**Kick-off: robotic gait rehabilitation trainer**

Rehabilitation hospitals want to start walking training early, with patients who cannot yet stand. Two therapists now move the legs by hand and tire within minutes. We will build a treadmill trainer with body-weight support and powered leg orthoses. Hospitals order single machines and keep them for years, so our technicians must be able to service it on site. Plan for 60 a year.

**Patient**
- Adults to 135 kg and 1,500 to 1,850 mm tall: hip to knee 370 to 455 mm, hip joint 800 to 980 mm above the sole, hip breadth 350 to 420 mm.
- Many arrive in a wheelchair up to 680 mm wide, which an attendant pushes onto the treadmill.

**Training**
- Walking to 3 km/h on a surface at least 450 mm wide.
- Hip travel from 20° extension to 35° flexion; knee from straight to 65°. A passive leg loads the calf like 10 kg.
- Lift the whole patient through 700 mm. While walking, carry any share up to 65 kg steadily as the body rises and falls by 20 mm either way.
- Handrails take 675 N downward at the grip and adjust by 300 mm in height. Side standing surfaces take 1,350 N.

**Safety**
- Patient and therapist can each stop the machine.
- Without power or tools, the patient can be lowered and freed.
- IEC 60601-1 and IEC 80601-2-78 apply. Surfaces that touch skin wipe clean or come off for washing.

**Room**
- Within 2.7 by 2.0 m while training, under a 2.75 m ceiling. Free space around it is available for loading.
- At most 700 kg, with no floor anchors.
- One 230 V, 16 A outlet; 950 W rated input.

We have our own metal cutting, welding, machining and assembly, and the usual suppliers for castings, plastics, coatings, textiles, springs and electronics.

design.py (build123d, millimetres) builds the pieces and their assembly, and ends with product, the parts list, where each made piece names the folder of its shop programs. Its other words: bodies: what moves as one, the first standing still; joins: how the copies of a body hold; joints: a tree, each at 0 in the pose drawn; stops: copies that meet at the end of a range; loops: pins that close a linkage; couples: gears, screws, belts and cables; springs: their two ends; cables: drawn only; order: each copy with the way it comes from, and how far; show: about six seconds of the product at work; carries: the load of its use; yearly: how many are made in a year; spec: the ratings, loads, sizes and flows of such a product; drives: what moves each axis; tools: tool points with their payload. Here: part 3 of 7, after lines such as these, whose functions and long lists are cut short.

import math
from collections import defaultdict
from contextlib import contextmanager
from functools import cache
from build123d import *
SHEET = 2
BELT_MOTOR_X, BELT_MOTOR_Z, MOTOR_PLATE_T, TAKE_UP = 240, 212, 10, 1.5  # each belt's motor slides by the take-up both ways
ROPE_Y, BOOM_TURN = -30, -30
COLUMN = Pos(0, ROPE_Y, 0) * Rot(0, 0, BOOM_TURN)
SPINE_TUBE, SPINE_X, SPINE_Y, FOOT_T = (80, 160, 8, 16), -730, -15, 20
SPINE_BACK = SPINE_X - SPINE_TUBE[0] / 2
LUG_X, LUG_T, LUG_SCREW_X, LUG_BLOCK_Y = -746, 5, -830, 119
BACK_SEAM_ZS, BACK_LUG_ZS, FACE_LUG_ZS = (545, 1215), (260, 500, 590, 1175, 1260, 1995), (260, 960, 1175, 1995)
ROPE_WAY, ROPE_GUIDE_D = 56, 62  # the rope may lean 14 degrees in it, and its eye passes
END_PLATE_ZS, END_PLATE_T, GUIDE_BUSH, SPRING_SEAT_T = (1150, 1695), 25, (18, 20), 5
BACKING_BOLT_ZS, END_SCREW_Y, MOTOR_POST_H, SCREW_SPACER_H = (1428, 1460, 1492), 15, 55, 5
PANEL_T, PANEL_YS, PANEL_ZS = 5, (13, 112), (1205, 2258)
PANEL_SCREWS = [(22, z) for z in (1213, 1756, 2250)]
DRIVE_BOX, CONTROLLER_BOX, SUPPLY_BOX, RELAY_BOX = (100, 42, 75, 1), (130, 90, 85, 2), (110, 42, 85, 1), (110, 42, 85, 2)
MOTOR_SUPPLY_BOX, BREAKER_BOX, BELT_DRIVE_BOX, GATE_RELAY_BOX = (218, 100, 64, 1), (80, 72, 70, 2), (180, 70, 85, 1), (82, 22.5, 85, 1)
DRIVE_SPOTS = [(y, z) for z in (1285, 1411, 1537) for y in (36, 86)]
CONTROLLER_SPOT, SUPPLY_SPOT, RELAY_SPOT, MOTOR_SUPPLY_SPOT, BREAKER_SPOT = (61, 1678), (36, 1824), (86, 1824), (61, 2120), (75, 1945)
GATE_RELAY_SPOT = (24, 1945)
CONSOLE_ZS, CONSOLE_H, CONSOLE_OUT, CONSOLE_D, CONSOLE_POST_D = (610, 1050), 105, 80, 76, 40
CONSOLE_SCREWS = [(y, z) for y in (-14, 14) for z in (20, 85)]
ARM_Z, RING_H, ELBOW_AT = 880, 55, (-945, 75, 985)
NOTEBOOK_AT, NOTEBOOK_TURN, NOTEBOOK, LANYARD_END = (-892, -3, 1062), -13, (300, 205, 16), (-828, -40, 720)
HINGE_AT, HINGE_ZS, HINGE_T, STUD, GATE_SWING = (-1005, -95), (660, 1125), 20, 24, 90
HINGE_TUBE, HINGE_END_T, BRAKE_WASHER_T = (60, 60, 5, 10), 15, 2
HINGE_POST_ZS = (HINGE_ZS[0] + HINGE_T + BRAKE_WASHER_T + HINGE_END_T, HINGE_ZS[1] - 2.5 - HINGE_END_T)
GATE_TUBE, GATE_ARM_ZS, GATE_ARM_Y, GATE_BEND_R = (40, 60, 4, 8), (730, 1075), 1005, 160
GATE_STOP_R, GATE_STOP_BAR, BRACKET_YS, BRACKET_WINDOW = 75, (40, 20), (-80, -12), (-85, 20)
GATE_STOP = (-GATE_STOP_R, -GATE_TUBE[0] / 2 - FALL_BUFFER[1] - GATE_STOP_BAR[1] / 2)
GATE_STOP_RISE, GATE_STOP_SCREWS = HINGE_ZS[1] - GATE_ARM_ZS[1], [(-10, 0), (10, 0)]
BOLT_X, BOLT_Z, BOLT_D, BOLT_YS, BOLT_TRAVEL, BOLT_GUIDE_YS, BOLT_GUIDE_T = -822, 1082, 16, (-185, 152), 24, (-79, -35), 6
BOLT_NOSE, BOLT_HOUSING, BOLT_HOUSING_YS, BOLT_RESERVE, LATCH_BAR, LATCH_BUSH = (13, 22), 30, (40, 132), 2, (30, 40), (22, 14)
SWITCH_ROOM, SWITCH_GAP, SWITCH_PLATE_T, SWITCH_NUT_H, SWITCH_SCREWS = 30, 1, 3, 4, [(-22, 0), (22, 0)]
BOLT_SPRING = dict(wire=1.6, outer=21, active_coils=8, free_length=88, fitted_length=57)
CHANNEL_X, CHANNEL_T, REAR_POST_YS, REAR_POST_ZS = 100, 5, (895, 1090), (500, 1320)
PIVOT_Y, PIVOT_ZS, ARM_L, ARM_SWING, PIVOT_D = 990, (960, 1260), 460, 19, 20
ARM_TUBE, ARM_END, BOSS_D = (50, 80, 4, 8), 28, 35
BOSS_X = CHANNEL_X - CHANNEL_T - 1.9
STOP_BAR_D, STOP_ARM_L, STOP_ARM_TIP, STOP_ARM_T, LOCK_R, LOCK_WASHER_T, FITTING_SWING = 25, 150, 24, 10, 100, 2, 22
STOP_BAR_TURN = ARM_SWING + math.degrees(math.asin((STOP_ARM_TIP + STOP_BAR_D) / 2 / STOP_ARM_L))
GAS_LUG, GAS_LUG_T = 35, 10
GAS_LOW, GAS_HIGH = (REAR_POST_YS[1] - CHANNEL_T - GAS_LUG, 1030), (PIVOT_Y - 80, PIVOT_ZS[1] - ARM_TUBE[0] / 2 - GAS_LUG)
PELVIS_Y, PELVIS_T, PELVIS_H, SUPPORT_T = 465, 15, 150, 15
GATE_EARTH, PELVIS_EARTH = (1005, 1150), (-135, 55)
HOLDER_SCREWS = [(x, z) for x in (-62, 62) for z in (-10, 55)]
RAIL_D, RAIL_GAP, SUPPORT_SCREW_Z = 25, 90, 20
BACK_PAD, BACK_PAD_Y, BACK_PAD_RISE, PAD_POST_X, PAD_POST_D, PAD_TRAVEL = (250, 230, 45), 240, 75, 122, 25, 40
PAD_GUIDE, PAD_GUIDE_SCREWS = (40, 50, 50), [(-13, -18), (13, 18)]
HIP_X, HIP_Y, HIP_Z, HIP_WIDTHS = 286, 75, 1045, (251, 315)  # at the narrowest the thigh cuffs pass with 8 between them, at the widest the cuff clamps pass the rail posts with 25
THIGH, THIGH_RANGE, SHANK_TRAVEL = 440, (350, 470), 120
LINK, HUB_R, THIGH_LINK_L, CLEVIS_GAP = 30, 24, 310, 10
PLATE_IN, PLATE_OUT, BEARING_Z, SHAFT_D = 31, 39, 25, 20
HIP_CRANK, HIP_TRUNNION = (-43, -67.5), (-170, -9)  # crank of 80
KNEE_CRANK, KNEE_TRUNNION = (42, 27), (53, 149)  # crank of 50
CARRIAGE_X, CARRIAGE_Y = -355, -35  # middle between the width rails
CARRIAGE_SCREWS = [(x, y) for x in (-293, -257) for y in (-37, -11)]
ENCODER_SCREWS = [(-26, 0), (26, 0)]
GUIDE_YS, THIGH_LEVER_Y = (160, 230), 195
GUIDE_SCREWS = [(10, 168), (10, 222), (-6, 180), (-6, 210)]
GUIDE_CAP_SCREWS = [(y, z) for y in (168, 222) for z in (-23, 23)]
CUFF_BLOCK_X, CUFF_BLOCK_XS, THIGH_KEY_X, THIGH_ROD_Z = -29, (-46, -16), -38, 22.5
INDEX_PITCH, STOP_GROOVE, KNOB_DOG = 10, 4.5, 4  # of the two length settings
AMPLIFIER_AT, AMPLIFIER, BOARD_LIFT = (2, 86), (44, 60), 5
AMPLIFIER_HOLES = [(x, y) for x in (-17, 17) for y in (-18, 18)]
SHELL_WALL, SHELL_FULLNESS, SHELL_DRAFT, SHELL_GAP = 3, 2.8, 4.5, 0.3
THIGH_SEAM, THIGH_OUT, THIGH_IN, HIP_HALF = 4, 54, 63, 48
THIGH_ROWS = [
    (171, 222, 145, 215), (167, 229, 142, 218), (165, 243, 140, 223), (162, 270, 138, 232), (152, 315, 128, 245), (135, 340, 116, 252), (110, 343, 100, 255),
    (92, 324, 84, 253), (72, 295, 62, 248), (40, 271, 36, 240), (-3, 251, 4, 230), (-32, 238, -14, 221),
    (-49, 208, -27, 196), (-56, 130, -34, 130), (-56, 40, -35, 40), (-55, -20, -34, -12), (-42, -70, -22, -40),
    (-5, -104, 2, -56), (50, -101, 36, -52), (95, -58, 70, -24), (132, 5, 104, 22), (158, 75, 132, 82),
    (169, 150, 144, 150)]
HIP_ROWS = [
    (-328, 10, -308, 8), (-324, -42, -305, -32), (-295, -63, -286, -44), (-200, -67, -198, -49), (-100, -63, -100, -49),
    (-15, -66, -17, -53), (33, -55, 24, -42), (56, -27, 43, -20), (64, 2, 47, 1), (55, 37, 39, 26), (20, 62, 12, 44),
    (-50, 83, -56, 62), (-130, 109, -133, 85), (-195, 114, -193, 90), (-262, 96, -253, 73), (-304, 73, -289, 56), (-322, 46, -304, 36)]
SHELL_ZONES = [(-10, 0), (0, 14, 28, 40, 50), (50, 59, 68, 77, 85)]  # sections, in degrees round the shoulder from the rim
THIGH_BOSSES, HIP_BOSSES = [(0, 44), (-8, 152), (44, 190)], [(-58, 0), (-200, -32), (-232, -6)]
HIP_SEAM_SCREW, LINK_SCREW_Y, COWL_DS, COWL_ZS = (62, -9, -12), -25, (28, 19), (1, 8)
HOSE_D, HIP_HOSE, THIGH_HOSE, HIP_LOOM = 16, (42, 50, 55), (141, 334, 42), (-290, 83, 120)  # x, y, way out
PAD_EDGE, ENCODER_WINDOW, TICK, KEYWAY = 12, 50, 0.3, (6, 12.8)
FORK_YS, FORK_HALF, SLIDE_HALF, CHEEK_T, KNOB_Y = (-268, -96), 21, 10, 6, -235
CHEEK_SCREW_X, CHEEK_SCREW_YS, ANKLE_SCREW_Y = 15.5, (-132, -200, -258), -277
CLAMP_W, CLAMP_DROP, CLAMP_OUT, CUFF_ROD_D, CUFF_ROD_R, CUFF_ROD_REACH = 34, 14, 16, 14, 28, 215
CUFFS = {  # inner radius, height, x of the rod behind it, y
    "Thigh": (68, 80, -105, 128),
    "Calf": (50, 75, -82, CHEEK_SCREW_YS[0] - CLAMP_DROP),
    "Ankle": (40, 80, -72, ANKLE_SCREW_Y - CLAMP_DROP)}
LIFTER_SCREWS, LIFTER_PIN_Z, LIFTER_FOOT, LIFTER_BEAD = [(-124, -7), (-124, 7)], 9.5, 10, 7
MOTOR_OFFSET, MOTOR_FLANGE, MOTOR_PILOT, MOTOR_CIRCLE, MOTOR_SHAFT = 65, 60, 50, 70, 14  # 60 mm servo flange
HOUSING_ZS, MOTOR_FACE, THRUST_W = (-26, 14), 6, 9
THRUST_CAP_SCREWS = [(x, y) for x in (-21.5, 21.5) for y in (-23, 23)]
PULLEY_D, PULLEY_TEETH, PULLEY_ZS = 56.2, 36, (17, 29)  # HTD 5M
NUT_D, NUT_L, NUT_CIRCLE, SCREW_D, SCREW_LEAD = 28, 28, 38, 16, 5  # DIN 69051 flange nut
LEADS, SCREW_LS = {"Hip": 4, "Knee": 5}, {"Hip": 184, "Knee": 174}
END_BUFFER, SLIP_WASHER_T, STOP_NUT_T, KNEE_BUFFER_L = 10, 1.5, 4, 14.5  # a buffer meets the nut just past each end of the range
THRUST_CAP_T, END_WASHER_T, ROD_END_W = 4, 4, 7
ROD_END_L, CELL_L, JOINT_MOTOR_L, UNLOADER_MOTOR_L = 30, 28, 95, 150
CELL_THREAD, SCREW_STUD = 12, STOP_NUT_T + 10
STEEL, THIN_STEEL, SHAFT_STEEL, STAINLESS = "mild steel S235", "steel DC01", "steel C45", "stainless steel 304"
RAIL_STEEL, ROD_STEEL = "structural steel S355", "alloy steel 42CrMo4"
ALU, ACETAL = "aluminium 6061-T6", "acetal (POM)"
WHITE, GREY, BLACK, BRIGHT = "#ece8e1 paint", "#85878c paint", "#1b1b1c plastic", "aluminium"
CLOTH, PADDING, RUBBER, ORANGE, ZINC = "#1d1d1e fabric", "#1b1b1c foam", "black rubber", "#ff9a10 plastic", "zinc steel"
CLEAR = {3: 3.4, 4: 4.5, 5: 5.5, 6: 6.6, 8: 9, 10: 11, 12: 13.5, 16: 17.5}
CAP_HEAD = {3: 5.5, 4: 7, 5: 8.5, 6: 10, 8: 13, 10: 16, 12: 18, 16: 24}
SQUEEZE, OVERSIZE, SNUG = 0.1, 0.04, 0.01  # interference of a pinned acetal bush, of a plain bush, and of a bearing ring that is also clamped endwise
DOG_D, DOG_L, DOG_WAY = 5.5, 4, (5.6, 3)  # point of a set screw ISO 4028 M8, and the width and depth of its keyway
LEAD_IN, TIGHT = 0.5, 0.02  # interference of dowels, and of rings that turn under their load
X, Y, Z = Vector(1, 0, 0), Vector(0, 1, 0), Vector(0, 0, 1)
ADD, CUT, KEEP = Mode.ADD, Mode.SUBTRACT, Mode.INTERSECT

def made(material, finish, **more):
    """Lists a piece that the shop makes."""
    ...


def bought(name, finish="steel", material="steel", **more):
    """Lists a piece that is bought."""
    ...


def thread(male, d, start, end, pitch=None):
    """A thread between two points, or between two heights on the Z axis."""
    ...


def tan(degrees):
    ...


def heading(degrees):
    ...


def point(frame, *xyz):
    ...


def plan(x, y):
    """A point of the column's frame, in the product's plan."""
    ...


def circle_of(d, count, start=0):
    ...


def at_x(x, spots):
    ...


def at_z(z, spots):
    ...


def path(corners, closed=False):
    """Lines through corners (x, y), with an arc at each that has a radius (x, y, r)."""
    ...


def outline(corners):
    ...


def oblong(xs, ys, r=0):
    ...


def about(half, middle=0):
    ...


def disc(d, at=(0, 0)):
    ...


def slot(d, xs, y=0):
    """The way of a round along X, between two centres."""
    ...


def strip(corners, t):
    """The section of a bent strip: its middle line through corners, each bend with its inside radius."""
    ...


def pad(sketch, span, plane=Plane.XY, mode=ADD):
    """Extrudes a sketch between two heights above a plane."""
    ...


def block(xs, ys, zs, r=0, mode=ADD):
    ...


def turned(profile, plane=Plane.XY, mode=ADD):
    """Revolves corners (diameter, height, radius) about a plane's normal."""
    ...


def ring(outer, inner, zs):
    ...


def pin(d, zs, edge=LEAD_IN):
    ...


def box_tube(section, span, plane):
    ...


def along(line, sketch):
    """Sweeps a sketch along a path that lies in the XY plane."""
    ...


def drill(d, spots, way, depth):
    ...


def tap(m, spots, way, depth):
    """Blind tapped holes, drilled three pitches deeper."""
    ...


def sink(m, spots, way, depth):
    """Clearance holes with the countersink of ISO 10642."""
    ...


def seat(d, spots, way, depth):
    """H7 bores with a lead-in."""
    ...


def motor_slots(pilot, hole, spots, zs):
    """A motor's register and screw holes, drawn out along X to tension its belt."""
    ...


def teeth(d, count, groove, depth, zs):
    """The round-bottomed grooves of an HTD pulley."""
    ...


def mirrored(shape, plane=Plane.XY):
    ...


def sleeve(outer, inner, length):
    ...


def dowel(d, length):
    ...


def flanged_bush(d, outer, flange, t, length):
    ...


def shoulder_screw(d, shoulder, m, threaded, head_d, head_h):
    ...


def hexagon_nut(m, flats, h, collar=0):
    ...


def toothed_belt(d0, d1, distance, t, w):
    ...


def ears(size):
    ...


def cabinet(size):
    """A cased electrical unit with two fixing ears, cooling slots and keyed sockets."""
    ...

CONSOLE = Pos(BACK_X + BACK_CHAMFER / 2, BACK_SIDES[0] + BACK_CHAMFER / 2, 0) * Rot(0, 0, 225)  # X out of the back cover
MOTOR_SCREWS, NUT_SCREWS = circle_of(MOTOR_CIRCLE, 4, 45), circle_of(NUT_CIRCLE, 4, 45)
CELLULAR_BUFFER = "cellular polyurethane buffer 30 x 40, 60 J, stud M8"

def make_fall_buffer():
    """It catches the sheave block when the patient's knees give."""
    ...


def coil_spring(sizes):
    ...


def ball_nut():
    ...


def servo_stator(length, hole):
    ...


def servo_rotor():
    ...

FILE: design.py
# ---------------------------------------------------------------- electrics and console
PANEL_UNITS = [*(("Servo drive", DRIVE_BOX, spot) for spot in DRIVE_SPOTS), ("Controller", CONTROLLER_BOX, CONTROLLER_SPOT),
               ("Power supply", SUPPLY_BOX, SUPPLY_SPOT), ("Safety relay", RELAY_BOX, RELAY_SPOT),
               ("Motor supply", MOTOR_SUPPLY_BOX, MOTOR_SUPPLY_SPOT), ("Circuit breaker", BREAKER_BOX, BREAKER_SPOT), ("Gate relay", GATE_RELAY_BOX, GATE_RELAY_SPOT)]
CONSOLE_POST = point(COLUMN * CONSOLE, CONSOLE_OUT, 0, 0)


@made(STEEL, ZINC)
def make_panel():
    with BuildPart() as p:
        pad(oblong(PANEL_YS, PANEL_ZS, 4), (-PANEL_T, 0), Plane.YZ)
        pad(slot(14, (SPINE_Y + LUG_BLOCK_Y, PANEL_YS[1]), FACE_LUG_ZS[-1]), (-PANEL_T, 0), Plane.YZ, CUT)  # to a cover screw
        drill(CLEAR[5], at_x(0, PANEL_SCREWS), -X, PANEL_T)
        drill(4, [(0, y, z + ear) for _, size, (y, z) in PANEL_UNITS for ear, _ in ears(size)], -X, PANEL_T)
    return p.part


@bought("servo drive 48 V 12 A, 35 A peak, safe torque off with short-circuit braking, shunt, brake output", "dark grey plastic", "aluminium", grams=400)
def make_servo_drive():
    return cabinet(DRIVE_BOX)


@bought("industrial PC 24 V 30 W with motion and analogue input cards", BRIGHT, "aluminium", grams=1400)
def make_controller():
    return cabinet(CONTROLLER_BOX)


@bought("medical power supply 230 V to 24 V 6.3 A", BRIGHT, "aluminium", grams=600)
def make_power_supply():
    return cabinet(SUPPLY_BOX)


@bought("two-channel safety relay 24 V with delayed outputs and four-pole 16 A contactor", "yellow plastic", "PA6", grams=450)
def make_safety_relay():
    return cabinet(RELAY_BOX)


@bought("two-channel safety relay 24 V for a guard switch, with enable input and delayed outputs", "yellow plastic", "PA6", grams=180)
def make_gate_relay():
    """It releases legs and belt only. Winch and unloader stay live with the gate open, to lift the patient from the chair."""
    return cabinet(GATE_RELAY_BOX)


@bought("medical power supply 230 V to 48 V 21 A, with fan", BRIGHT, "aluminium", grams=1600)
def make_motor_supply():
    return cabinet(MOTOR_SUPPLY_BOX)


@bought("pair of two-pole circuit breakers 230 V 6 A in a case", "light grey plastic", "PA6", grams=500)
def make_circuit_breaker():
    return cabinet(BREAKER_BOX)


@bought("mains inlet IEC 60320 C20, 230 V 16 A, with switch, fuses and filter", BLACK, "PA6", grams=120)
def make_mains_inlet():
    with BuildPart() as p:
        block(about(23.5), about(14.5), (-45, 0), 2)
        block(about(38), about(18), (0, 3), 4)
        block((-21, 3), about(9), (-14, 3), 3, CUT)
        block((8, 20), about(10), (3, 7), 1)
        drill(CLEAR[4], [(x, 0, 0) for x in about(32)], Z, 3)
    return p.part


@bought("cord set 16 A with moulded IEC 60320 C19 plug and strain relief", BLACK, "PVC", grams=60)
def make_mains_plug():
    with BuildPart() as p:
        block(about(12 + TIGHT, -9), about(9 + TIGHT), (-14, 3), 3)
        block((-24, 6), about(12), (3, 30), 5)
        turned([(0, 30), (16, 30), (10, 50), (0, 50)], Plane((-9, 0, 0)))
    return p.part


@bought("toothed ring terminal M5 for the earth wire", "brass", "brass")
def make_earth_tag():
    return sleeve(12, 5.3, 1)


@bought("adhesive cable saddle 22 x 17", BLACK, "PA6")
def make_cable_saddle():
    with BuildPart() as p:
        pad(oblong(about(13), (0, 21), 2), about(8), Plane.YZ)
        pad(oblong(about(11), (2, 19), 1), about(8), Plane.YZ, CUT)
    return p.part


@bought("open bushing 56 x 62", BLACK, "PA6")
def make_rope_guide():
    return flanged_bush(ROPE_WAY, ROPE_GUIDE_D - 0.2, ROPE_GUIDE_D + 10, 4, 8)


@bought("multi-cable grommet 46 with strain relief", RUBBER, "rubber")
def make_loom_grommet():
    with BuildPart() as p:
        turned([(38, 3), (52, 3), (52, 0), (46, 0), (46, -SHEET), (47.4, -SHEET), (45, -5), (38, -5)])
    return p.part


@bought("keyed round panel socket M16 with plug", "chrome", "brass", grams=40, threads=[thread(True, 16, 0, -9, 1.5)])
def make_panel_socket():
    with BuildPart() as p:
        turned([(0, -9), (16, -9), (16, 0), (24, 0), (24, 3), (18, 3), (18, 22), (11, 32), (0, 32)])
    return p.part


@bought("panel nut M16 x 1.5", "chrome", "brass", threads=[thread(False, 16, 0, 4, 1.5)])
def make_panel_nut():
    return hexagon_nut(16, 20, 4)


@made(ALU, WHITE)
def make_console_bracket():
    r = CONSOLE_D / 2
    with BuildPart() as p:
        pad(outline([(0, -28), (CONSOLE_OUT - 15, -r, 40), (CONSOLE_OUT + r, -r, r), (CONSOLE_OUT + r, r, r), (CONSOLE_OUT - 15, r, 40), (0, 28)]), (0, CONSOLE_H))
        drill(CONSOLE_POST_D + 0.5, [(CONSOLE_OUT, 0, 0)], Z, CONSOLE_H)
        tap(6, at_x(0, CONSOLE_SCREWS), X, 14)
        drill(8, [(CONSOLE_OUT, -r, CONSOLE_H / 2)], Y, r)
    return p.part


CONSOLE_POST_ZS = (CONSOLE_ZS[0] - RING_H - 3, CONSOLE_ZS[1] + CONSOLE_H)


@made(ALU, WHITE)
def make_console_post():
    with BuildPart() as p:
        pad(disc(CONSOLE_POST_D), CONSOLE_POST_ZS)
    return p.part


@made(ALU, WHITE)
def make_console_ring():
    with BuildPart() as p:
        pin(CONSOLE_D, (0, RING_H), 1.5)
        drill(CONSOLE_POST_D + 0.5, [(0, 0, 0)], Z, RING_H)
        drill(8, [(0, -CONSOLE_D / 2, RING_H / 2)], Y, CONSOLE_D / 2)
    return p.part

@bought("notebook arm with pole clamp 40 and tray", "#d9dadc paint", "aluminium", grams=3200)
def make_notebook_arm():
    elbow, desk = (Vector(spot) - CONSOLE_POST - Z * ARM_Z for spot in (ELBOW_AT, NOTEBOOK_AT))
    tray = Pos(desk) * Rot(0, 0, NOTEBOOK_TURN)
    wrist = point(tray, 0, -NOTEBOOK[1] / 2, -38)
    with BuildPart() as p:
        pad(disc(72), (0, 56))
        for start, end in ((Z * 22, elbow - Z * 16), (elbow + Z * 28, wrist - Z * 4)):
            way, rise = Vector((end - start).X, (end - start).Y), (end - start).Z
            side = [(0, 0), (way.length / 2, rise * 0.85, 200), (way.length, rise), (way.length, rise + 30), (way.length / 2, rise * 0.85 + 34, 200), (0, 32)]
            pad(outline(side), about(19), Plane(start, x_dir=way, z_dir=way.cross(Z)))
        turned([(0, -18), (50, -18), (50, 66, 10), (0, 66)], Plane(elbow))
        turned([(0, -6), (46, -6), (46, 36), (0, 36)], Plane(wrist))
        pad(oblong((-NOTEBOOK[0] / 2 - 75, NOTEBOOK[0] / 2 - 10), (-NOTEBOOK[1] - 4, -5), 3), (-4, 0), Plane(tray))
        pad(oblong(about(100), (-NOTEBOOK[1] - 4, -NOTEBOOK[1] - 1)), (0, 12), Plane(tray))
        drill(CONSOLE_POST_D, [(0, 0, 0)], Z, 100)
    return p.part


@bought("notebook computer, 13 inch", BLACK, "ABS", grams=1200)
def make_notebook():
    w, d, t = NOTEBOOK
    with BuildPart() as p:
        block(about(w / 2), (-d, 0), (0, t), 6)
        block(about(w / 2 - 15), (-125, -20), (t - 1, t), 3, CUT)
        block(about(45), (-d + 10, -135), (t - 0.5, t), 3, CUT)
        lid = Plane((0, -3, t - 3), x_dir=X, z_dir=Z.rotate(Axis.X, 60))
        pad(oblong(about(w / 2), (0, d), 6), (-6, 0), lid)
        pad(oblong(about(w / 2 - 6), (14, d - 6)), (-1, 0), lid, CUT)
    return p.part


@bought("notebook computer, 13 inch", "#a9b4c8 plastic", "ABS", grams=150)
def make_notebook_display():
    with BuildPart() as p:
        block(about(NOTEBOOK[0] / 2 - 6), (14, NOTEBOOK[1] - 6), (-1, 0))
    return p.part


@bought("hand pendant 24 V: hoist up, down and second stop button", "#e4e0d6 plastic", "ABS", grams=180)
def make_pendant():
    with BuildPart() as p:
        block(about(26), about(70), (0, 24), 14)
        for y, d in ((-42, 30), (0, 18), (30, 18)):
            pad(disc(d, (0, y)), (24, 24 + d / 4))
    return p.part


@bought("garment clip on a coiled lanyard", BLACK, "PA6", grams=12)
def make_lanyard_clip():
    with BuildPart() as p:
        pad(outline([(-4, 2, 2), (-11, -22, 3), (-4, -28), (-8, -58, 3), (8, -58, 3), (4, -28), (11, -22, 3), (4, 2, 2)]), about(4), Plane.XZ)
    return p.part


# ---------------------------------------------------------------- gate, parallelogram and pelvis
HINGE = Vector(*plan(*HINGE_AT))
GATE_LINE = [tuple(HINGE + heading(90 + BOOM_TURN) * HINGE_TUBE[0] / 2)[:2],
             (HINGE.X + (GATE_ARM_Y - HINGE.Y) * tan(-BOOM_TURN), GATE_ARM_Y, GATE_BEND_R), (-CHANNEL_X, GATE_ARM_Y)]
RAIL_Y, RAIL_Z = HIP_Y - CARRIAGE_X, HIP_Z + CARRIAGE_Y
SUPPORT_XS = (HIP_WIDTHS[0] - PLATE_IN - SUPPORT_T / 2, HIP_WIDTHS[1] + PLATE_IN + SUPPORT_T / 2)
PAD_POSTS = [(x, 0) for x in about(PAD_POST_X)]
PAD_CLAMP_Z = -PELVIS_T - PAD_GUIDE[2] / 2
STOP_BARS = [(PIVOT_Y + side * STOP_ARM_L * heading(STOP_BAR_TURN).Y, PIVOT_ZS[0] - STOP_ARM_L * heading(STOP_BAR_TURN).X) for side in (1, -1)]


@made(STEEL, WHITE)
def make_hinge_bracket():
    (x, y), (near, far), (w, t) = HINGE_AT, BRACKET_YS, GATE_STOP_BAR
    stop_x, stop_y = x + GATE_STOP[0], y + GATE_STOP[1]
    tip, front = stop_x - w / 2 - 4, stop_y - t / 2 - 5
    with BuildPart() as p:
        pad(outline([(tip, front, 8), (x - 48, front, 30), (x + 52, near, 30), (SPINE_BACK, near), (SPINE_BACK, far), (x + 25, far, 60),
                     (tip, y - 36, 20)]), (0, HINGE_T))
        drill(PIVOT_D, [(x, y, 0)], Z, HINGE_T)
        drill(CLEAR[8], [(stop_x + a, stop_y + b, 0) for a, b in GATE_STOP_SCREWS], Z, HINGE_T)
    return p.part


@made(STEEL, WHITE)
def make_gate_stop():
    w, t = GATE_STOP_BAR
    with BuildPart() as p:
        block(about(w / 2), about(t / 2), (0, GATE_STOP_RISE + w / 2))
        drill(8, [(0, t / 2, GATE_STOP_RISE)], -Y, t)
        tap(8, at_z(0, GATE_STOP_SCREWS), Z, 18)
    return p.part


@bought(CELLULAR_BUFFER, "#d9c27a rubber", "rubber", grams=35, threads=[thread(True, 8, 0, 16)])
def make_gate_buffer():
    """Two take the 12 J of a gate that is flung open within 18 mm, with about 1 kN each."""
    return make_fall_buffer()


@bought("friction lining ring 32 x 58 x 2", "#4a4038 plastic", "phenolic laminate")
def make_brake_washer():
    """The gate's weight presses it on the lower bracket: 10 N m."""
    return sleeve(58, 32, BRAKE_WASHER_T)


@made(STEEL, WHITE)
def make_hinge_post():
    with BuildPart() as p:
        box_tube(HINGE_TUBE, HINGE_POST_ZS, Plane.XY)
    return p.part


@made(STEEL, WHITE)
def make_hinge_end():
    with BuildPart() as p:
        block(about(HINGE_TUBE[0] / 2), about(HINGE_TUBE[1] / 2), (0, HINGE_END_T), HINGE_TUBE[3])
        drill(23, [(0, 0, 0)], Z, HINGE_END_T)
    return p.part


def stud_pin(length):
    """Ground bar with M16 at both ends."""
    end = [(PIVOT_D - 0.04, length / 2 - 1.5), (PIVOT_D - 1, length / 2 - 0.1), (16, length / 2 - 0.1), (16, length / 2 + STUD - 1.5), (13, length / 2 + STUD), (0, length / 2 + STUD)]
    with BuildPart() as p:
        turned([(d, -z) for d, z in end[::-1]] + end)
    return p.part


def studs(length):
    return [thread(True, 16, side * (length / 2 + 2.5), side * (length / 2 + STUD)) for side in (-1, 1)]


HINGE_PIN_L = HINGE_ZS[1] + HINGE_T - HINGE_ZS[0]


@made(SHAFT_STEEL, ZINC, threads=studs(HINGE_PIN_L))
def make_hinge_pin():
    return stud_pin(HINGE_PIN_L)


@made(SHAFT_STEEL, ZINC, threads=studs(2 * CHANNEL_X))
def make_pivot_pin():
    return stud_pin(2 * CHANNEL_X)


@bought("ISO7089 M16")
def make_pivot_washer():
    return sleeve(30, 17, 3)


@made(STEEL, WHITE)
def make_gate_arm():
    w, h, wall, r = GATE_TUBE
    with BuildPart() as p:
        along(path(GATE_LINE), oblong(about(w / 2), about(h / 2), r) - oblong(about(w / 2 - wall), about(h / 2 - wall), r - wall))
    return p.part


@made(STEEL, WHITE)
def make_latch_bar():
    w, h = LATCH_BAR
    with BuildPart() as p:
        block((HINGE_AT[0] + GATE_TUBE[0] / 2, BOLT_X + 30), about(w / 2), about(h / 2))
        seat(LATCH_BUSH[0], [(BOLT_X, -w / 2, 0)], Y, LATCH_BUSH[1])
        drill(SWITCH_ROOM, [(BOLT_X, w / 2, 0)], -Y, w - LATCH_BUSH[1])  # free of metal round the switch's face
        tap(5, [(BOLT_X + x, w / 2, z) for x, z in SWITCH_SCREWS], -Y, 11)
    return p.part


@made(ROD_STEEL, "blackened steel")
def make_latch_bush():
    """The bolt's nose seats in its taper, without play."""
    (d, length), (tip, taper) = LATCH_BUSH, BOLT_NOSE
    mouth, throat = (tip + (BOLT_D - tip) * (BOLT_YS[1] - BOLT_HOUSING_YS[1] - z) / taper for z in (0, length))
    with BuildPart() as p:
        turned([(mouth, 0), (d + OVERSIZE, 0), (d + OVERSIZE, length - 1), (d - 1, length), (throat, length)])
    return p.part


@bought("inductive safety switch M12 x 1, flush, assured to 1.6 mm, 24 V, two channels", "chrome", "brass", grams=30, threads=[thread(True, 12, 0, 30, 1)])
def make_gate_switch():
    """It sees the steel bolt's nose, which stands 6 out of the bush, and so that the gate is both shut and latched."""
    with BuildPart() as p:
        turned([(0, 0), (12, 0), (12, 30), (10, 30), (10, 40), (0, 40)])
    return p.part


@bought("sensor nut M12 x 1", "chrome", "brass", threads=[thread(False, 12, 0, SWITCH_NUT_H, 1)])
def make_switch_nut():
    return hexagon_nut(12, 17, SWITCH_NUT_H)


@made(STAINLESS, "steel")
def make_switch_plate():
    with BuildPart() as p:
        block(about(30), about(SWITCH_ROOM / 2 + 2), (0, SWITCH_PLATE_T), 3)
        drill(12.5, [(0, 0, 0)], Z, SWITCH_PLATE_T)
        drill(CLEAR[5], at_z(0, SWITCH_SCREWS), Z, SWITCH_PLATE_T)
    return p.part


@made(STEEL, WHITE)
def make_bolt_housing():
    """It guides the bolt right up to the latch bar, and its end is the shut gate's stop."""
    with BuildPart() as p:
        block(about(BOLT_HOUSING / 2), about(BOLT_HOUSING / 2), BOLT_HOUSING_YS)
        drill(GUIDE_BUSH[0], [(0, 0, BOLT_HOUSING_YS[0])], Z, BOLT_HOUSING_YS[1])
    return p.part


@made(STEEL, WHITE)
def make_bolt_web():
    edge = BOLT_X + BOLT_HOUSING / 2
    with BuildPart() as p:
        pad(outline([(SPINE_BACK, -25), (SPINE_BACK, 70, 10), (edge + 10, 112, 3), (edge, 112), (edge, 10, 10)]), about(10))
    return p.part


@made(STEEL, WHITE)
def make_bolt_guide():
    with BuildPart() as p:
        pad(outline([(SPINE_BACK - BOLT_X, -16), (SPINE_BACK - BOLT_X, 16), (-17, 16, 10), (-17, -16, 10)]), (0, BOLT_GUIDE_T))
        drill(BOLT_D + 0.5, [(0, 0, 0)], Z, BOLT_GUIDE_T)
    return p.part


@made(SHAFT_STEEL, ZINC)
def make_gate_bolt():
    """Its nose is a self-locking taper, which the spring drives home in the latch bush."""
    length, (tip, taper) = BOLT_YS[1] - BOLT_YS[0], BOLT_NOSE
    with BuildPart() as p:
        turned([(0, 0), (BOLT_D - 1, 0), (BOLT_D, 0.5), (BOLT_D, length - taper), (tip, length), (0, length)])
        tap(6, [(0, 0, 0)], Z, 14)
    return p.part


@bought("ball knob 40 with stud M6 x 12", BLACK, "bakelite", threads=[thread(True, 6, 0, -12)])
def make_bolt_knob():
    with BuildPart() as p:
        turned([(0, -12), (6, -12), (6, 0), (16, 0), (16, 6), (0, 6)])
        with Locations((0, 0, 21)):
            Sphere(20)
    return p.part


@made("spring steel", "blackened steel")
def make_bolt_spring():
    return coil_spring(BOLT_SPRING)


def rear_post_holes():
    drill(PIVOT_D, [(-CHANNEL_X, PIVOT_Y, z) for z in PIVOT_ZS], X, 2 * CHANNEL_X)
    drill(CLEAR[10], at_x(-CHANNEL_X, STOP_BARS), X, 2 * CHANNEL_X)


@made(STEEL, WHITE)
def make_rear_post():
    """With its cheek welded on, it is a channel deeper than a brake folds."""
    x, y = CHANNEL_T / 2 - CHANNEL_X, REAR_POST_YS[1] - CHANNEL_T / 2
    with BuildPart() as p:
        pad(strip([(x, REAR_POST_YS[0]), (x, y, 6), (CHANNEL_X, y)], CHANNEL_T), REAR_POST_ZS)
        rear_post_holes()
        drill(5, [(-CHANNEL_X, *GATE_EARTH)], X, CHANNEL_T)
    return p.part


@made(STEEL, WHITE)
def make_post_cheek():
    lock_way = Edge.make_circle(LOCK_R, Plane((PIVOT_Y, PIVOT_ZS[0], 0)), *about(FITTING_SWING, 270))
    with BuildPart() as p:
        block((CHANNEL_X - CHANNEL_T, CHANNEL_X), (REAR_POST_YS[0], REAR_POST_YS[1] - CHANNEL_T), REAR_POST_ZS)
        rear_post_holes()
        with BuildSketch(Plane.YZ.offset(CHANNEL_X)):
            SlotArc(lock_way, CLEAR[8])
        extrude(amount=-CHANNEL_T, mode=CUT)
        drill(20, [(CHANNEL_X, *GAS_LOW)], -X, CHANNEL_T)  # hole and notch lead to the gas spring's screws
        pad(oblong((REAR_POST_YS[0] - 10, GAS_HIGH[0] + 12), about(15, GAS_HIGH[1]), 8), (0, CHANNEL_X), Plane.YZ, CUT)
    return p.part


@made(THIN_STEEL, WHITE)
def make_post_panel():
    with BuildPart() as p:
        block(about(CHANNEL_X), (REAR_POST_ZS[0], PIVOT_ZS[0] - 90), (0, SHEET), 3)
    return p.part


@made(STEEL, ZINC)
def make_stop_bar():
    half = CHANNEL_X - CHANNEL_T
    with BuildPart() as p:
        pad(disc(STOP_BAR_D), about(half))
        for side in (-1, 1):
            tap(10, [(0, 0, side * half)], Z * -side, 22)
    return p.part


@made(STEEL, WHITE)
def make_stop_arm():
    """It hangs from the lower arm's boss and meets the stop bars behind the post's panel, away from fingers."""
    r, hub = STOP_ARM_TIP / 2, BOSS_D / 2 + 15
    flank = [(-hub, hub, hub), (hub, hub, 60), (STOP_ARM_L - 25, r, 60), (STOP_ARM_L + r, r, r)]
    with BuildPart() as p:
        pad(outline(flank + [(x, -y, corner) for x, y, corner in flank[::-1]]), (-STOP_ARM_T, 0))
        drill(BOSS_D + 0.2, [(0, 0, 0)], -Z, STOP_ARM_T)
        drill(8, [(LOCK_R, 0, 0)], -Z, STOP_ARM_T)
    return p.part


@made(STEEL, WHITE)
def make_orthosis_holder():
    x, y, pivot = CHANNEL_X - CHANNEL_T / 2, PELVIS_Y + PELVIS_T + CHANNEL_T / 2, PIVOT_Y - ARM_L
    with BuildPart() as p:
        pad(strip([(-x, pivot + 28), (-x, y, 6), (x, y, 6), (x, pivot + 28)], CHANNEL_T), (PIVOT_ZS[0] - 32, PIVOT_ZS[1] + 32))
        drill(PIVOT_D, [(-CHANNEL_X, pivot, z) for z in PIVOT_ZS], X, 2 * CHANNEL_X)
        drill(CLEAR[10], [(x, PELVIS_Y + PELVIS_T, RAIL_Z + z) for x, z in HOLDER_SCREWS], Y, CHANNEL_T)
    return p.part


@made(STEEL, WHITE)
def make_parallel_arm():
    with BuildPart() as p:
        box_tube(ARM_TUBE, (-ARM_L - ARM_END, ARM_END), Plane.ZX)
        drill(BOSS_D, [(-ARM_TUBE[1] / 2, y, 0) for y in (0, -ARM_L)], X, ARM_TUBE[1])
    return p.part


@made(STEEL, WHITE)
def make_arm_boss():
    with BuildPart() as p:
        ring(BOSS_D, 21, about(BOSS_X))
        for side in (-1, 1):
            seat(23, [(0, 0, side * BOSS_X)], Z * -side, 20)
    return p.part


@made(STEEL, WHITE)
def make_spring_lug():
    """Two make a clevis for each eye of the gas spring."""
    with BuildPart() as p:
        pad(outline([(-20, GAS_LUG), (-14, -14, 12), (14, -14, 12), (20, GAS_LUG)]), about(GAS_LUG_T / 2))
        drill(10, [(0, 0, GAS_LUG_T / 2)], -Z, GAS_LUG_T)
    return p.part


@bought("shoulder screw ISO 7379 10 x 30, M8", threads=[thread(True, 8, 0, -13)])
def make_clevis_screw():
    return shoulder_screw(10, CLEVIS_GAP + 2 * GAS_LUG_T, 8, 13, 16, 7)


@bought("ISO7040 M8")
def make_clevis_nut():
    return hexagon_nut(8, 13, 6.8, 2.4)


GAS_SPRING = "gas spring 14/40, low progression, 2500 N, stroke 75, with PTFE-bushed eyes"  # it carries the arms and the 55 kg on them at every height


def gas_eye():
    pad(disc(22), about(4.9), Plane.YZ)
    drill(10.1, [(-5, 0, 0)], X, 10)


@bought(GAS_SPRING, "black paint", grams=500)
def make_gas_spring_tube():
    with BuildPart() as p:
        turned([(0, 8), (9, 8), (9, 26), (40, 26), (40, 150), (14.1, 150), (14.1, 30), (0, 30)])
        gas_eye()
    return p.part


@bought(GAS_SPRING, "chrome", grams=150)
def make_gas_spring_rod():
    with BuildPart() as p:
        turned([(0, -8), (9, -8), (9, -24), (14, -24), (14, -140), (0, -140)])
        gas_eye()
    return p.part


@made(ALU, BRIGHT)
def make_pelvis_plate():
    with BuildPart() as p:
        block(about(SUPPORT_XS[1] + SUPPORT_T / 2 + 1), about(PELVIS_H / 2), (-PELVIS_T, 0), 6)
        for side in (-1, 1):
            block(about(50, side * sum(SUPPORT_XS) / 2), about(38), (-PELVIS_T, 0), 16, CUT)
            drill(CLEAR[8], [(side * x, y, 0) for x in SUPPORT_XS for y in about(SUPPORT_SCREW_Z)], -Z, PELVIS_T)
        drill(PAD_POST_D + 2, at_z(0, PAD_POSTS), -Z, PELVIS_T)
        drill(CLEAR[6], [(post + x, y, 0) for post, _ in PAD_POSTS for x, y in PAD_GUIDE_SCREWS], -Z, PELVIS_T)
        drill(10, at_z(0, HOLDER_SCREWS), -Z, PELVIS_T)
        drill(5, [(*PELVIS_EARTH, 0)], -Z, PELVIS_T)
    return p.part


@made(ALU, BRIGHT)
def make_rail_support():
    back, half = PELVIS_Y - RAIL_Y, PELVIS_H / 2 - 5
    with BuildPart() as p:
        pad(outline([(back, -half), (back, half), (-24, half, 20), (-24, -half, 20)]), about(SUPPORT_T / 2))
        seat(RAIL_D, [(0, y, SUPPORT_T / 2) for y in about(RAIL_GAP / 2)], -Z, SUPPORT_T)
        tap(8, [(back, y, 0) for y in about(SUPPORT_SCREW_Z)], -X, 18)
        drill(6, [(-24, y, 0) for y in about(RAIL_GAP / 2)], X, 20)
    return p.part


@bought("hardened ground shaft 25 h6 x 722", "chrome")
def make_width_rail():
    return dowel(RAIL_D - 0.01, 2 * SUPPORT_XS[1] + SUPPORT_T)


@made(ALU, BRIGHT)
def make_pad_post():
    """The ends of its keyway are the stops."""
    reach, r = PELVIS_Y - BACK_PAD_Y, PAD_POST_D / 2
    with BuildPart() as p:
        pad(disc(PAD_POST_D), (-PELVIS_T - PAD_GUIDE[2] - PAD_TRAVEL, reach))
        pad(slot(DOG_WAY[0], about(PAD_TRAVEL, PAD_CLAMP_Z)), (-r, DOG_WAY[1] - r), Plane.ZX, CUT)
        tap(8, [(0, 0, reach)], -Z, 20)
    return p.part


@made(ALU, BRIGHT)
def make_pad_guide():
    w, h, length = PAD_GUIDE
    with BuildPart() as p:
        block(about(w / 2), about(h / 2), about(length / 2), 3)
        seat(PAD_POST_D + 0.3, [(0, 0, length / 2)], -Z, length)
        drill(8, [(0, h / 2, 0)], -Y, h)
        tap(6, at_z(length / 2, PAD_GUIDE_SCREWS), -Z, 14)
    return p.part


@made(ALU, "black paint")
def make_back_board():
    with BuildPart() as p:
        block(about(BACK_PAD[0] / 2 + 10), about(BACK_PAD[1] / 2, BACK_PAD_RISE), (0, 8), 25)
        sink(8, at_z(7.8, PAD_POSTS), -Z, 8)
    return p.part


@made("foam", PADDING)
def make_back_pad():
    with BuildPart() as p:
        block(about(BACK_PAD[0] / 2 + 10), about(BACK_PAD[1] / 2, BACK_PAD_RISE), (0, BACK_PAD[2]), 25)
        fillet(p.edges().group_by(Axis.Z)[-1], PAD_EDGE)
    return p.part


# ---------------------------------------------------------------- ball screw drives, alike but for lead, length and buffer
JOINT_MOTOR = "servo motor 48 V 200 W, 0.64 N m, 1.9 peak, 4500 rpm, two-wire encoder, flange tapped M5"
JOINT_SCREWS = {kind: f"ball screw 16 x {lead} x {SCREW_LS[kind]}, ends M10 and tapped M8, flange nut with wipers" for kind, lead in LEADS.items()}
SCREW_ENDS = {kind: [thread(True, 10, 0, -SCREW_STUD), thread(False, 8, length, length - 20)] for kind, length in SCREW_LS.items()}


@made(ALU, BRIGHT)
def make_drive_housing():
    low, high = HOUSING_ZS
    half = MOTOR_FLANGE / 2
    with BuildPart() as p:
        block((-28, MOTOR_OFFSET + half + TAKE_UP), about(half), (MOTOR_FACE, high), 4)
        block(about(28), about(half), HOUSING_ZS, 4)
        seat(42 - SNUG, [(0, 0, low)], Z, 2 * THRUST_W)
        drill(38, [(0, 0, low)], Z, high - low)
        motor_slots(MOTOR_PILOT, CLEAR[5], [(MOTOR_OFFSET + x, y) for x, y in MOTOR_SCREWS], (MOTOR_FACE, high))
        tap(4, at_z(low, THRUST_CAP_SCREWS), Z, 10)
        drill(8, [(0, -half, 0)], Y, MOTOR_FLANGE)
    return p.part


@made(STAINLESS, "steel")
def make_thrust_cap():
    with BuildPart() as p:
        block(about(28), about(MOTOR_FLANGE / 2), (-THRUST_CAP_T, 0), 4)
        drill(39, [(0, 0, 0)], -Z, THRUST_CAP_T)
        drill(CLEAR[4], at_z(0, THRUST_CAP_SCREWS), -Z, THRUST_CAP_T)
    return p.part


@made("aluminium 7075-T6", "#6f6a5e aluminium", threads=[thread(True, 25, HOUSING_ZS[0], HOUSING_ZS[0] - 8, 1.5)])
def make_nut_pulley():
    (low, high), shoulder = PULLEY_ZS, HOUSING_ZS[0] + 2 * THRUST_W
    with BuildPart() as p:
        turned([(17, HOUSING_ZS[0] - 8), (23, HOUSING_ZS[0] - 8), (25, HOUSING_ZS[0] - 7), (25, HOUSING_ZS[0]), (25 + SNUG, HOUSING_ZS[0] + 1),
                (25 + SNUG, shoulder), (30, shoulder), (30, shoulder + 3), (36, shoulder + 3), (36, low), (PULLEY_D, low), (PULLEY_D, high), (17, high)])
        seat(NUT_D, [(0, 0, high)], -Z, NUT_L + 1)
        teeth(PULLEY_D, PULLEY_TEETH, 3.2, 2.2, PULLEY_ZS)
        tap(5, at_z(high, NUT_SCREWS), -Z, 7)
    return p.part


@bought("toothed pulley HTD 36-5M-09 with flanges, keyway and clamp hub", BRIGHT, "aluminium")
def make_motor_pulley():
    low, high = PULLEY_ZS
    with BuildPart() as p:
        turned([(MOTOR_SHAFT, low - 1), (60, low - 1), (60, low), (PULLEY_D, low), (PULLEY_D, high), (60, high), (60, high + 1),
                (32, high + 1), (32, high + 7), (MOTOR_SHAFT, high + 7)])
        teeth(PULLEY_D, PULLEY_TEETH, 3.2, 2.2, PULLEY_ZS)
        block((0, 9.3), about(2.5), (low - 1, high + 7), mode=CUT)
    return p.part


@bought("toothed belt HTD 310-5M-09", RUBBER, "rubber")
def make_drive_belt():
    return toothed_belt(PULLEY_D, PULLEY_D, MOTOR_OFFSET, 1.6, 9)


@bought(JOINT_MOTOR, BLACK, grams=800, threads=[thread(False, 5, (x, y, 0), (x, y, -7)) for x, y in MOTOR_SCREWS])
def make_joint_motor():
    return servo_stator(JOINT_MOTOR_L, 5)


@bought(JOINT_MOTOR)
def make_joint_rotor():
    return servo_rotor()


@bought(JOINT_SCREWS["Hip"], grams=170)
def make_hip_ball_nut():
    return ball_nut()


@bought(JOINT_SCREWS["Knee"], grams=170)
def make_knee_ball_nut():
    return ball_nut()


def ball_screw(length):
    with BuildPart() as p:
        turned([(0, -SCREW_STUD), (10, -SCREW_STUD), (10, 0), (SCREW_D, 0), (SCREW_D, length - 1), (SCREW_D - 2, length), (0, length)])
        tap(8, [(0, 0, length)], -Z, 20)
    return p.part


@bought(JOINT_SCREWS["Hip"], grams=250, threads=SCREW_ENDS["Hip"])
def make_hip_ball_screw():
    return ball_screw(SCREW_LS["Hip"])


@bought(JOINT_SCREWS["Knee"], grams=250, threads=SCREW_ENDS["Knee"])
def make_knee_ball_screw():
    return ball_screw(SCREW_LS["Knee"])


@made(STAINLESS, "steel")
def make_stop_nut():
    """Tight on the screw's shoulder, it leads the extension buffer's force back into the screw, past the load cell."""
    with BuildPart() as p:
        pad(disc(26) & oblong(about(12), about(13)), (0, STOP_NUT_T))
        drill(10, [(0, 0, 0)], Z, STOP_NUT_T)
    return p.part


@made(ACETAL, "white plastic")
def make_knee_buffer():
    """It stands behind the knee's polyurethane ring, and sets where extension ends."""
    return sleeve(25, SCREW_D - 0.1, KNEE_BUFFER_L)


@bought("hardened washer 8.4 x 26 x 4")
def make_end_washer():
    return sleeve(26, 8.4, END_WASHER_T)


@bought("polyurethane buffer ring 16 x 26 x 10, 95 Shore A", "#c8452c rubber", "rubber")
def make_end_buffer():
    """It brings a drive that overruns at full speed to rest within 3 mm, with some 5 kN."""
    return sleeve(26, SCREW_D - 0.1, END_BUFFER)


@bought("thrust washer 16.2 x 26 x 1.5, PTFE lined", "bronze", "bronze")
def make_slip_washer():
    """The turning nut slips on it, and so can neither jam nor undo the end screw: the motor frees it with under 1.5 N m."""
    return sleeve(26, SCREW_D + 0.2, SLIP_WASHER_T)


@bought("thrust washer 14.2 x 26 x 1.4, PTFE lined", "bronze", "bronze")
def make_eye_washer():
    """A pair keeps the rod end from rolling under the nut's torque."""
    return sleeve(26, 14.2, 1.4)


@bought("in-line load cell 3 kN, 350 ohm bridge, M10 both ends", grams=80, threads=[thread(False, 10, 0, CELL_THREAD), thread(False, 10, CELL_L, CELL_L - CELL_THREAD)])
def make_load_cell():
    with BuildPart() as p:
        pin(25, (0, CELL_L), 2)
        drill(10, [(0, 0, 0)], Z, CELL_THREAD)
        drill(10, [(0, 0, CELL_L)], -Z, CELL_THREAD)
    return p.part


@bought("rod end SA 10, male M10, shank cut to 41", grams=55, threads=[thread(True, 10, 22, ROD_END_L + 11)])
def make_rod_end():
    with BuildPart() as p:
        turned([(0, 10), (6.8, 10), (6.8, 20), (10, 22), (10, ROD_END_L + 11), (0, ROD_END_L + 11)])
        pad(disc(27), about(ROD_END_W / 2), Plane.XZ)
        pad(disc(14), about(4.5), Plane.XZ)
        drill(10.02, [(0, -5, 0)], Y, 10)
    return p.part


# ---------------------------------------------------------------- hip, thigh and shank
ENCODER = "absolute magnetic encoder 14 bit, 24 V, flat housing 58"
SHANK_CAP_Z = LINK / 2 + CHEEK_T


def side_plate(sketch, trunnion, bosses):
    """A plate with its joint bearing, trunnion bush, encoder and shell threads."""
    pad(sketch, (PLATE_IN, PLATE_OUT))
    pad(disc(56), (BEARING_Z, PLATE_IN))
    seat(42 - SNUG, [(0, 0, BEARING_Z)], Z, 12)
    drill(37, [(0, 0, BEARING_Z)], Z, PLATE_OUT)
    seat(12, [(*trunnion, PLATE_IN)], Z, PLATE_OUT)
    drill(3, at_z(PLATE_OUT, bosses), -Z, PLATE_OUT)
    tap(3, at_z(PLATE_OUT, ENCODER_SCREWS), -Z, 5)


@made(ALU, BRIGHT)
def make_hip_plate_right():
    with BuildPart() as p:
        side_plate(outline([(33, -33, 31), (33, 33, 31), (-190, 14, 60), (-303, 0, 8), (-303, -48, 8), (-190, -48, 60)]), HIP_TRUNNION, HIP_BOSSES)
        block((-140, -76), (-25, 9), (0, PLATE_OUT), 14, CUT)
        drill(CLEAR[8], at_z(PLATE_IN, CARRIAGE_SCREWS), Z, PLATE_OUT)
    return p.part


@made(ALU, BRIGHT)
def make_hip_plate_left():
    return mirrored(make_hip_plate_right())


CUFF_BLOCK_SCREWS = [(CUFF_BLOCK_X, y) for y in about(13, CUFFS["Thigh"][3])]
AMPLIFIER_SCREWS = [(AMPLIFIER_AT[0] + x, AMPLIFIER_AT[1] + y) for x, y in AMPLIFIER_HOLES]


@made(ALU, BRIGHT)
def make_thigh_plate_right():
    top = GUIDE_YS[1]
    with BuildPart() as p:
        side_plate(outline([(-33, -33, 31), (33, -33, 31), (33, 78, 40), (73, 131, 20), (73, 180, 20), (22, top, 8), (-20, top, 6),
                            (-20, 168, 20), (-41, 150, 6), (-41, 105, 20)]), KNEE_TRUNNION, THIGH_BOSSES + AMPLIFIER_SCREWS)
        drill(CLEAR[6], at_z(PLATE_IN, GUIDE_SCREWS), Z, PLATE_OUT)
        drill(CLEAR[5], at_z(PLATE_IN, CUFF_BLOCK_SCREWS), Z, PLATE_OUT)
        drill(CAP_HEAD[8] + 1, [(0, THIGH_LEVER_Y, PLATE_IN)], Z, PLATE_OUT)
        drill(8, [(CUFF_BLOCK_X, CUFFS["Thigh"][3], PLATE_IN)], Z, PLATE_OUT)
    return p.part


@made(ALU, BRIGHT)
def make_thigh_plate_left():
    return mirrored(make_thigh_plate_right())


@made(ALU, BRIGHT)
def make_carriage():
    (back, front), (low, high) = about(23, CARRIAGE_X), about(RAIL_GAP / 2 + 23, CARRIAGE_Y)
    with BuildPart() as p:
        pad(outline([(back, low, 12), (front, low, 12), (front, -48, 7), (-246, -48, 4), (-246, 0, 4), (front, 0, 7), (front, high, 12), (back, high, 12)]), about(PLATE_IN))
        seat(28, [(CARRIAGE_X, y, PLATE_IN) for y in about(RAIL_GAP / 2, CARRIAGE_Y)], -Z, 2 * PLATE_IN)
        for side in (-1, 1):
            tap(8, at_z(side * PLATE_IN, CARRIAGE_SCREWS), Z * -side, 15)
        drill(8, [(CARRIAGE_X, high, 0)], -Y, 15)
    return p.part


def keyed_hub(crank, clevis):
    seat(SHAFT_D, [(0, 0, LINK / 2)], -Z, LINK)
    block(about(KEYWAY[0] / 2), (-KEYWAY[1], 0), about(LINK / 2), mode=CUT)
    block(clevis, about(60, crank[1]), about(CLEVIS_GAP / 2), mode=CUT)
    drill(10, [(*crank, LINK / 2)], -Z, LINK / 2)
    drill(8, [(*crank, -LINK / 2)], Z, LINK / 2)


def ticks(xs, ys, face):
    """A scale, engraved in the face at that height."""
    extrude([Pos(0, y, face) * oblong(xs, about(0.6), 0.6) for y in ys], TICK, dir=Z * -face, mode=CUT)


LINK_NECK = [(LINK / 2, -40), (HUB_R, -18)]
LINK_SLOPE = (Vector(*LINK_NECK[1]) - Vector(*LINK_NECK[0])).normalized()
LINK_SCREW_AT, LINK_SCREW_WAY = Vector(*LINK_NECK[0]) + LINK_SLOPE * (LINK_SCREW_Y - LINK_NECK[0][1]) / LINK_SLOPE.Y, LINK_SLOPE.cross(Z)

@made(ALU, BRIGHT)
def make_thigh_link():
    half, (cx, cy) = LINK / 2, HIP_CRANK
    with BuildPart() as p:
        pad(outline([(-half, -THIGH_LINK_L, 3), (half, -THIGH_LINK_L, 3), *((*corner, 20) for corner in LINK_NECK), (HUB_R, HUB_R, HUB_R), (-HUB_R, HUB_R, HUB_R),
                     (-HUB_R, cy + 24, 10), (cx - 13, cy + 9, 12), (cx - 13, cy - 13, 12), (-half, cy - 15, 7)]), about(half))
        keyed_hub(HIP_CRANK, (-80, -HUB_R - 1))
        drill(6, [(HUB_R, 0, 0)], -X, HUB_R)  # this screw takes up the key's play
        tap(5, [LINK_SCREW_AT], -LINK_SCREW_WAY, 10)  # for the gauge that zeroes the hip; a screw plugs it
        drill(DOG_WAY[0], [(0, THIGH_LEVER_Y - length, half) for length in range(THIGH_RANGE[0], THIGH_RANGE[1] + 1, INDEX_PITCH)], -Z, LINK)
        for side in (-1, 1):  # the stop screw runs in the inner groove, and the thigh screw's point locks in the holes from the outer
            block(about(4.5), (THIGH_LEVER_Y - THIGH_RANGE[1] - 4, THIGH_LEVER_Y - THIGH_RANGE[0] + 4), (side * (half - STOP_GROOVE), side * half), 4.5, CUT)
            ticks((7, 13), range(GUIDE_YS[1] + 30 - THIGH_RANGE[1], GUIDE_YS[1] + 31 - THIGH_RANGE[0], INDEX_PITCH), side * half)
    return p.part


@made(ALU, BRIGHT)
def make_thigh_guide():
    half = LINK / 2 + 0.1
    with BuildPart() as p:
        block((-half, 20), GUIDE_YS, about(PLATE_IN))
        block(about(half), GUIDE_YS, about(half), mode=CUT)
        tap(5, at_x(-half, GUIDE_CAP_SCREWS), X, 10)
        drill(8, [(0, THIGH_LEVER_Y, PLATE_IN)], -Z, 2 * PLATE_IN)
        for side in (-1, 1):
            tap(6, at_z(side * PLATE_IN, GUIDE_SCREWS), Z * -side, 9.5)
    return p.part


@made(STAINLESS, "steel")
def make_guide_cap():
    with BuildPart() as p:
        pad(oblong(GUIDE_YS, about(PLATE_IN - 0.5), 3), (-CHEEK_T, 0), Plane.YZ)
        drill(CLEAR[5], at_x(0, GUIDE_CAP_SCREWS), -X, CHEEK_T)
    return p.part


@made(ALU, BRIGHT)
def make_thigh_cuff_block():
    y = CUFFS["Thigh"][3]
    with BuildPart() as p:
        block(CUFF_BLOCK_XS, about(20, y), about(PLATE_IN))
        drill(CUFF_ROD_D + 0.25, [(CUFF_BLOCK_XS[0], y, z) for z in about(THIGH_ROD_Z)], X, 40)
        drill(8, [(THIGH_KEY_X, y + 20, z) for z in about(THIGH_ROD_Z)], -Y, 20)
        for side in (-1, 1):
            drill(CLEAR[8], [(CUFF_BLOCK_X, y, side * PLATE_IN)], Z * -side, PLATE_IN - THIGH_ROD_Z)
            tap(5, at_z(side * PLATE_IN, CUFF_BLOCK_SCREWS), Z * -side, 10)
    return p.part


@made(SHAFT_STEEL, "blackened steel", threads=[thread(True, 20, -BEARING_Z - 12, -BEARING_Z - 18.5, 1)])
def make_joint_shaft():
    end = BEARING_Z + 12
    with BuildPart() as p:
        turned([(0, end + 3), (25, end + 3), (26, end + 2.5), (26, end), (SHAFT_D + SNUG, end), (SHAFT_D + SNUG, 1 - end), (SHAFT_D, -end),
                (SHAFT_D, -end - 5.5), (SHAFT_D - 2, -end - 6.5), (0, -end - 6.5)])
        pad(oblong(about(3), about(12.6), 3), (6.5, 12), Plane.YZ, CUT)
        tap(6, [(0, 0, end + 3)], -Z, 10)
    return p.part


@made(STAINLESS, "steel")
def make_joint_spacer():
    return sleeve(26, SHAFT_D + 0.2, BEARING_Z - LINK / 2)


@bought(ENCODER, BLACK, "PBT", grams=30)
def make_joint_encoder():
    with BuildPart() as p:
        turned([(30, 0), (58, 0), (58, 2), (44, 2), (44, 9), (0, 9), (0, 5), (12.2, 5), (12.2, 2), (30, 2)])
        drill(CLEAR[3], at_z(0, ENCODER_SCREWS), Z, 2)
    return p.part


@bought(ENCODER, grams=6, threads=[thread(True, 6, 0, -8)])
def make_encoder_magnet():
    with BuildPart() as p:
        turned([(0, -8), (6, -8), (6, 0), (12, 0), (12, 3.5), (0, 3.5)])
    return p.part


@made("FR4", "green plastic")
def make_amplifier_board():
    with BuildPart() as p:
        block(about(AMPLIFIER[0] / 2), about(AMPLIFIER[1] / 2), (0, 1.6))
        drill(3.2, at_z(0, AMPLIFIER_HOLES), Z, 1.6)
    return p.part


@bought("hexagon spacer M3 x 5, male and female", "brass", "brass", threads=[thread(True, 3, 0, -6), thread(False, 3, BOARD_LIFT, 0.8)])
def make_board_spacer():
    with BuildPart() as p:
        pad(outline(circle_of(6, 6)), (0, BOARD_LIFT))
        pad(disc(3), (-6, 0))
        drill(3, [(0, 0, BOARD_LIFT)], -Z, BOARD_LIFT - 0.8)
    return p.part


@bought("hexagon spacer M5 x 55, male and female", ZINC, threads=[thread(True, 5, 0, -9), thread(False, 5, MOTOR_POST_H, MOTOR_POST_H - 12)])
def make_motor_spacer():
    with BuildPart() as p:
        pad(outline(circle_of(9.2, 6)), (0, MOTOR_POST_H))
        pad(disc(5), (-9, 0))
        drill(5, [(0, 0, MOTOR_POST_H)], -Z, 12)
    return p.part


@made(ALU, BRIGHT)
def make_shank_link():
    (cx, cy), (low, root), gap = KNEE_CRANK, FORK_YS, SLIDE_HALF + 0.1
    with BuildPart() as p:
        pad(outline([(-FORK_HALF, low, 2), (-gap, low, 1), (-gap, root, 7), (gap, root, 7), (gap, low, 1), (FORK_HALF, low, 2), (FORK_HALF, -30, 30),
                     (cx + 13, cy - 8, 12), (cx + 13, cy + 13, 12), (cx - 13, cy + 13, 11), (cx - 15, HUB_R - 3, 7), (-FORK_HALF, HUB_R - 3, FORK_HALF)]), about(LINK / 2))
        keyed_hub(KNEE_CRANK, (HUB_R, 80))
        drill(5, [(x, y, LINK / 2) for x in about(CHEEK_SCREW_X) for y in CHEEK_SCREW_YS], -Z, LINK)
        drill(5, at_x(FORK_HALF, LIFTER_SCREWS), -X, FORK_HALF)
    return p.part


@made(STAINLESS, "steel")
def make_shank_cheek():
    with BuildPart() as p:
        block(about(FORK_HALF + 1), (FORK_YS[0], CHEEK_SCREW_YS[0] + 10), about(CHEEK_T / 2), 3)
        block(about(8), (KNOB_Y + 12, -168), about(CHEEK_T / 2), 4, CUT)  # window on the scale
        drill(CLEAR[5], [(x, y, CHEEK_T / 2) for x in about(CHEEK_SCREW_X) for y in CHEEK_SCREW_YS], -Z, CHEEK_T)
        drill(6, [(0, KNOB_Y, CHEEK_T / 2)], -Z, CHEEK_T)
    return p.part


@made(ALU, BRIGHT)
def make_shank_slide():
    half, top, neck, low = LINK / 2 - 0.1, FORK_YS[1] - 8, FORK_YS[0] - 4, ANKLE_SCREW_Y - 22
    marks = range(KNOB_Y, KNOB_Y + SHANK_TRAVEL + 1, INDEX_PITCH)
    with BuildPart() as p:
        pad(outline([(-SLIDE_HALF, top, 3), (-SLIDE_HALF, neck, 4.5), (-FORK_HALF, neck, 2), (-FORK_HALF, low, 3), (FORK_HALF, low, 3), (FORK_HALF, neck, 2),
                     (SLIDE_HALF, neck, 4.5), (SLIDE_HALF, top, 3)]), about(half))
        block(about(3.5), (KNOB_Y - 3, KNOB_Y + SHANK_TRAVEL + 3), (-half, STOP_GROOVE - LINK / 2), 3.5, CUT)  # for the stop screw
        drill(KNOB_DOG + 0.1, [(0, y, half) for y in marks], -Z, LINK)
        ticks((3.5, 8.5), marks, half)
        drill(5, [(x, ANKLE_SCREW_Y, half) for x in about(CHEEK_SCREW_X)], -Z, LINK)
    return p.part


# ---------------------------------------------------------------- shells
def shell_form(rows, depth, crease, inset):
    """Half a pebble: it rises from its rim with draft and sweeps over to a flat side. The inner form runs on past the rim."""
    rim, flat, last = [Vector(*r[:2]) for r in rows], [Vector(*r[2:]) for r in rows], SHELL_ZONES[-1][-1]
    knots = [0]
    for a, b in zip(rim, rim[1:] + rim[:1]):
        knots.append(knots[-1] + (b - a).length)

    def loop(spots):
        return Edge.make_spline(spots + spots[:1] if crease else spots, periodic=not crease, parameters=knots)

    def runs(spots):
        edge = loop(spots)
        return [edge.tangent_at(spot) if k else (edge % 0 + edge % 1).normalized() for k, spot in enumerate(spots)]

    def level(angle):
        turn = heading(angle)
        radius = (turn.X ** SHELL_FULLNESS + max(0, turn.Y) ** SHELL_FULLNESS) ** (-1 / SHELL_FULLNESS)
        z = depth if angle == last else depth * radius * turn.Y
        return [f + (r + n * z * tan(SHELL_DRAFT) - f) * radius * turn.X + Z * z for r, f, n in zip(rim, flat, inward)]

    def wall(angle):
        if angle <= 0 or not inset:
            return inward
        if angle == last:
            return [-Z] * len(rim)
        return [(above - below).cross(run).normalized() for run, above, below in zip(runs(level(angle)), level(angle + 1), level(angle - 1))]

    inward, zones = [Z.cross(run) for run in runs(rim)], SHELL_ZONES[not inset:]
    wires = {angle: Wire([loop([spot + way * inset for spot, way in zip(level(angle), wall(angle))])]) for zone in zones for angle in zone}
    skins = [Shell.make_loft([wires[angle] for angle in zone]).face() for zone in zones]
    return Solid(Shell([Face(wires[zones[0][0]]), *skins, Face(wires[last])]))


def thigh_form(outer, inset=0):
    return shell_form(THIGH_ROWS, (THIGH_OUT - THIGH_SEAM if outer else THIGH_IN + THIGH_SEAM) - SHELL_GAP, True, inset)


def hip_form(inset=0):
    return shell_form(HIP_ROWS, HIP_HALF - SHELL_GAP, False, inset)


def hose_notch(x, y, way, d=HOSE_D + 3):
    return Pos(x, y) * Rot(0, 0, way) * oblong(about(18), about(d / 2), 5), d / 2
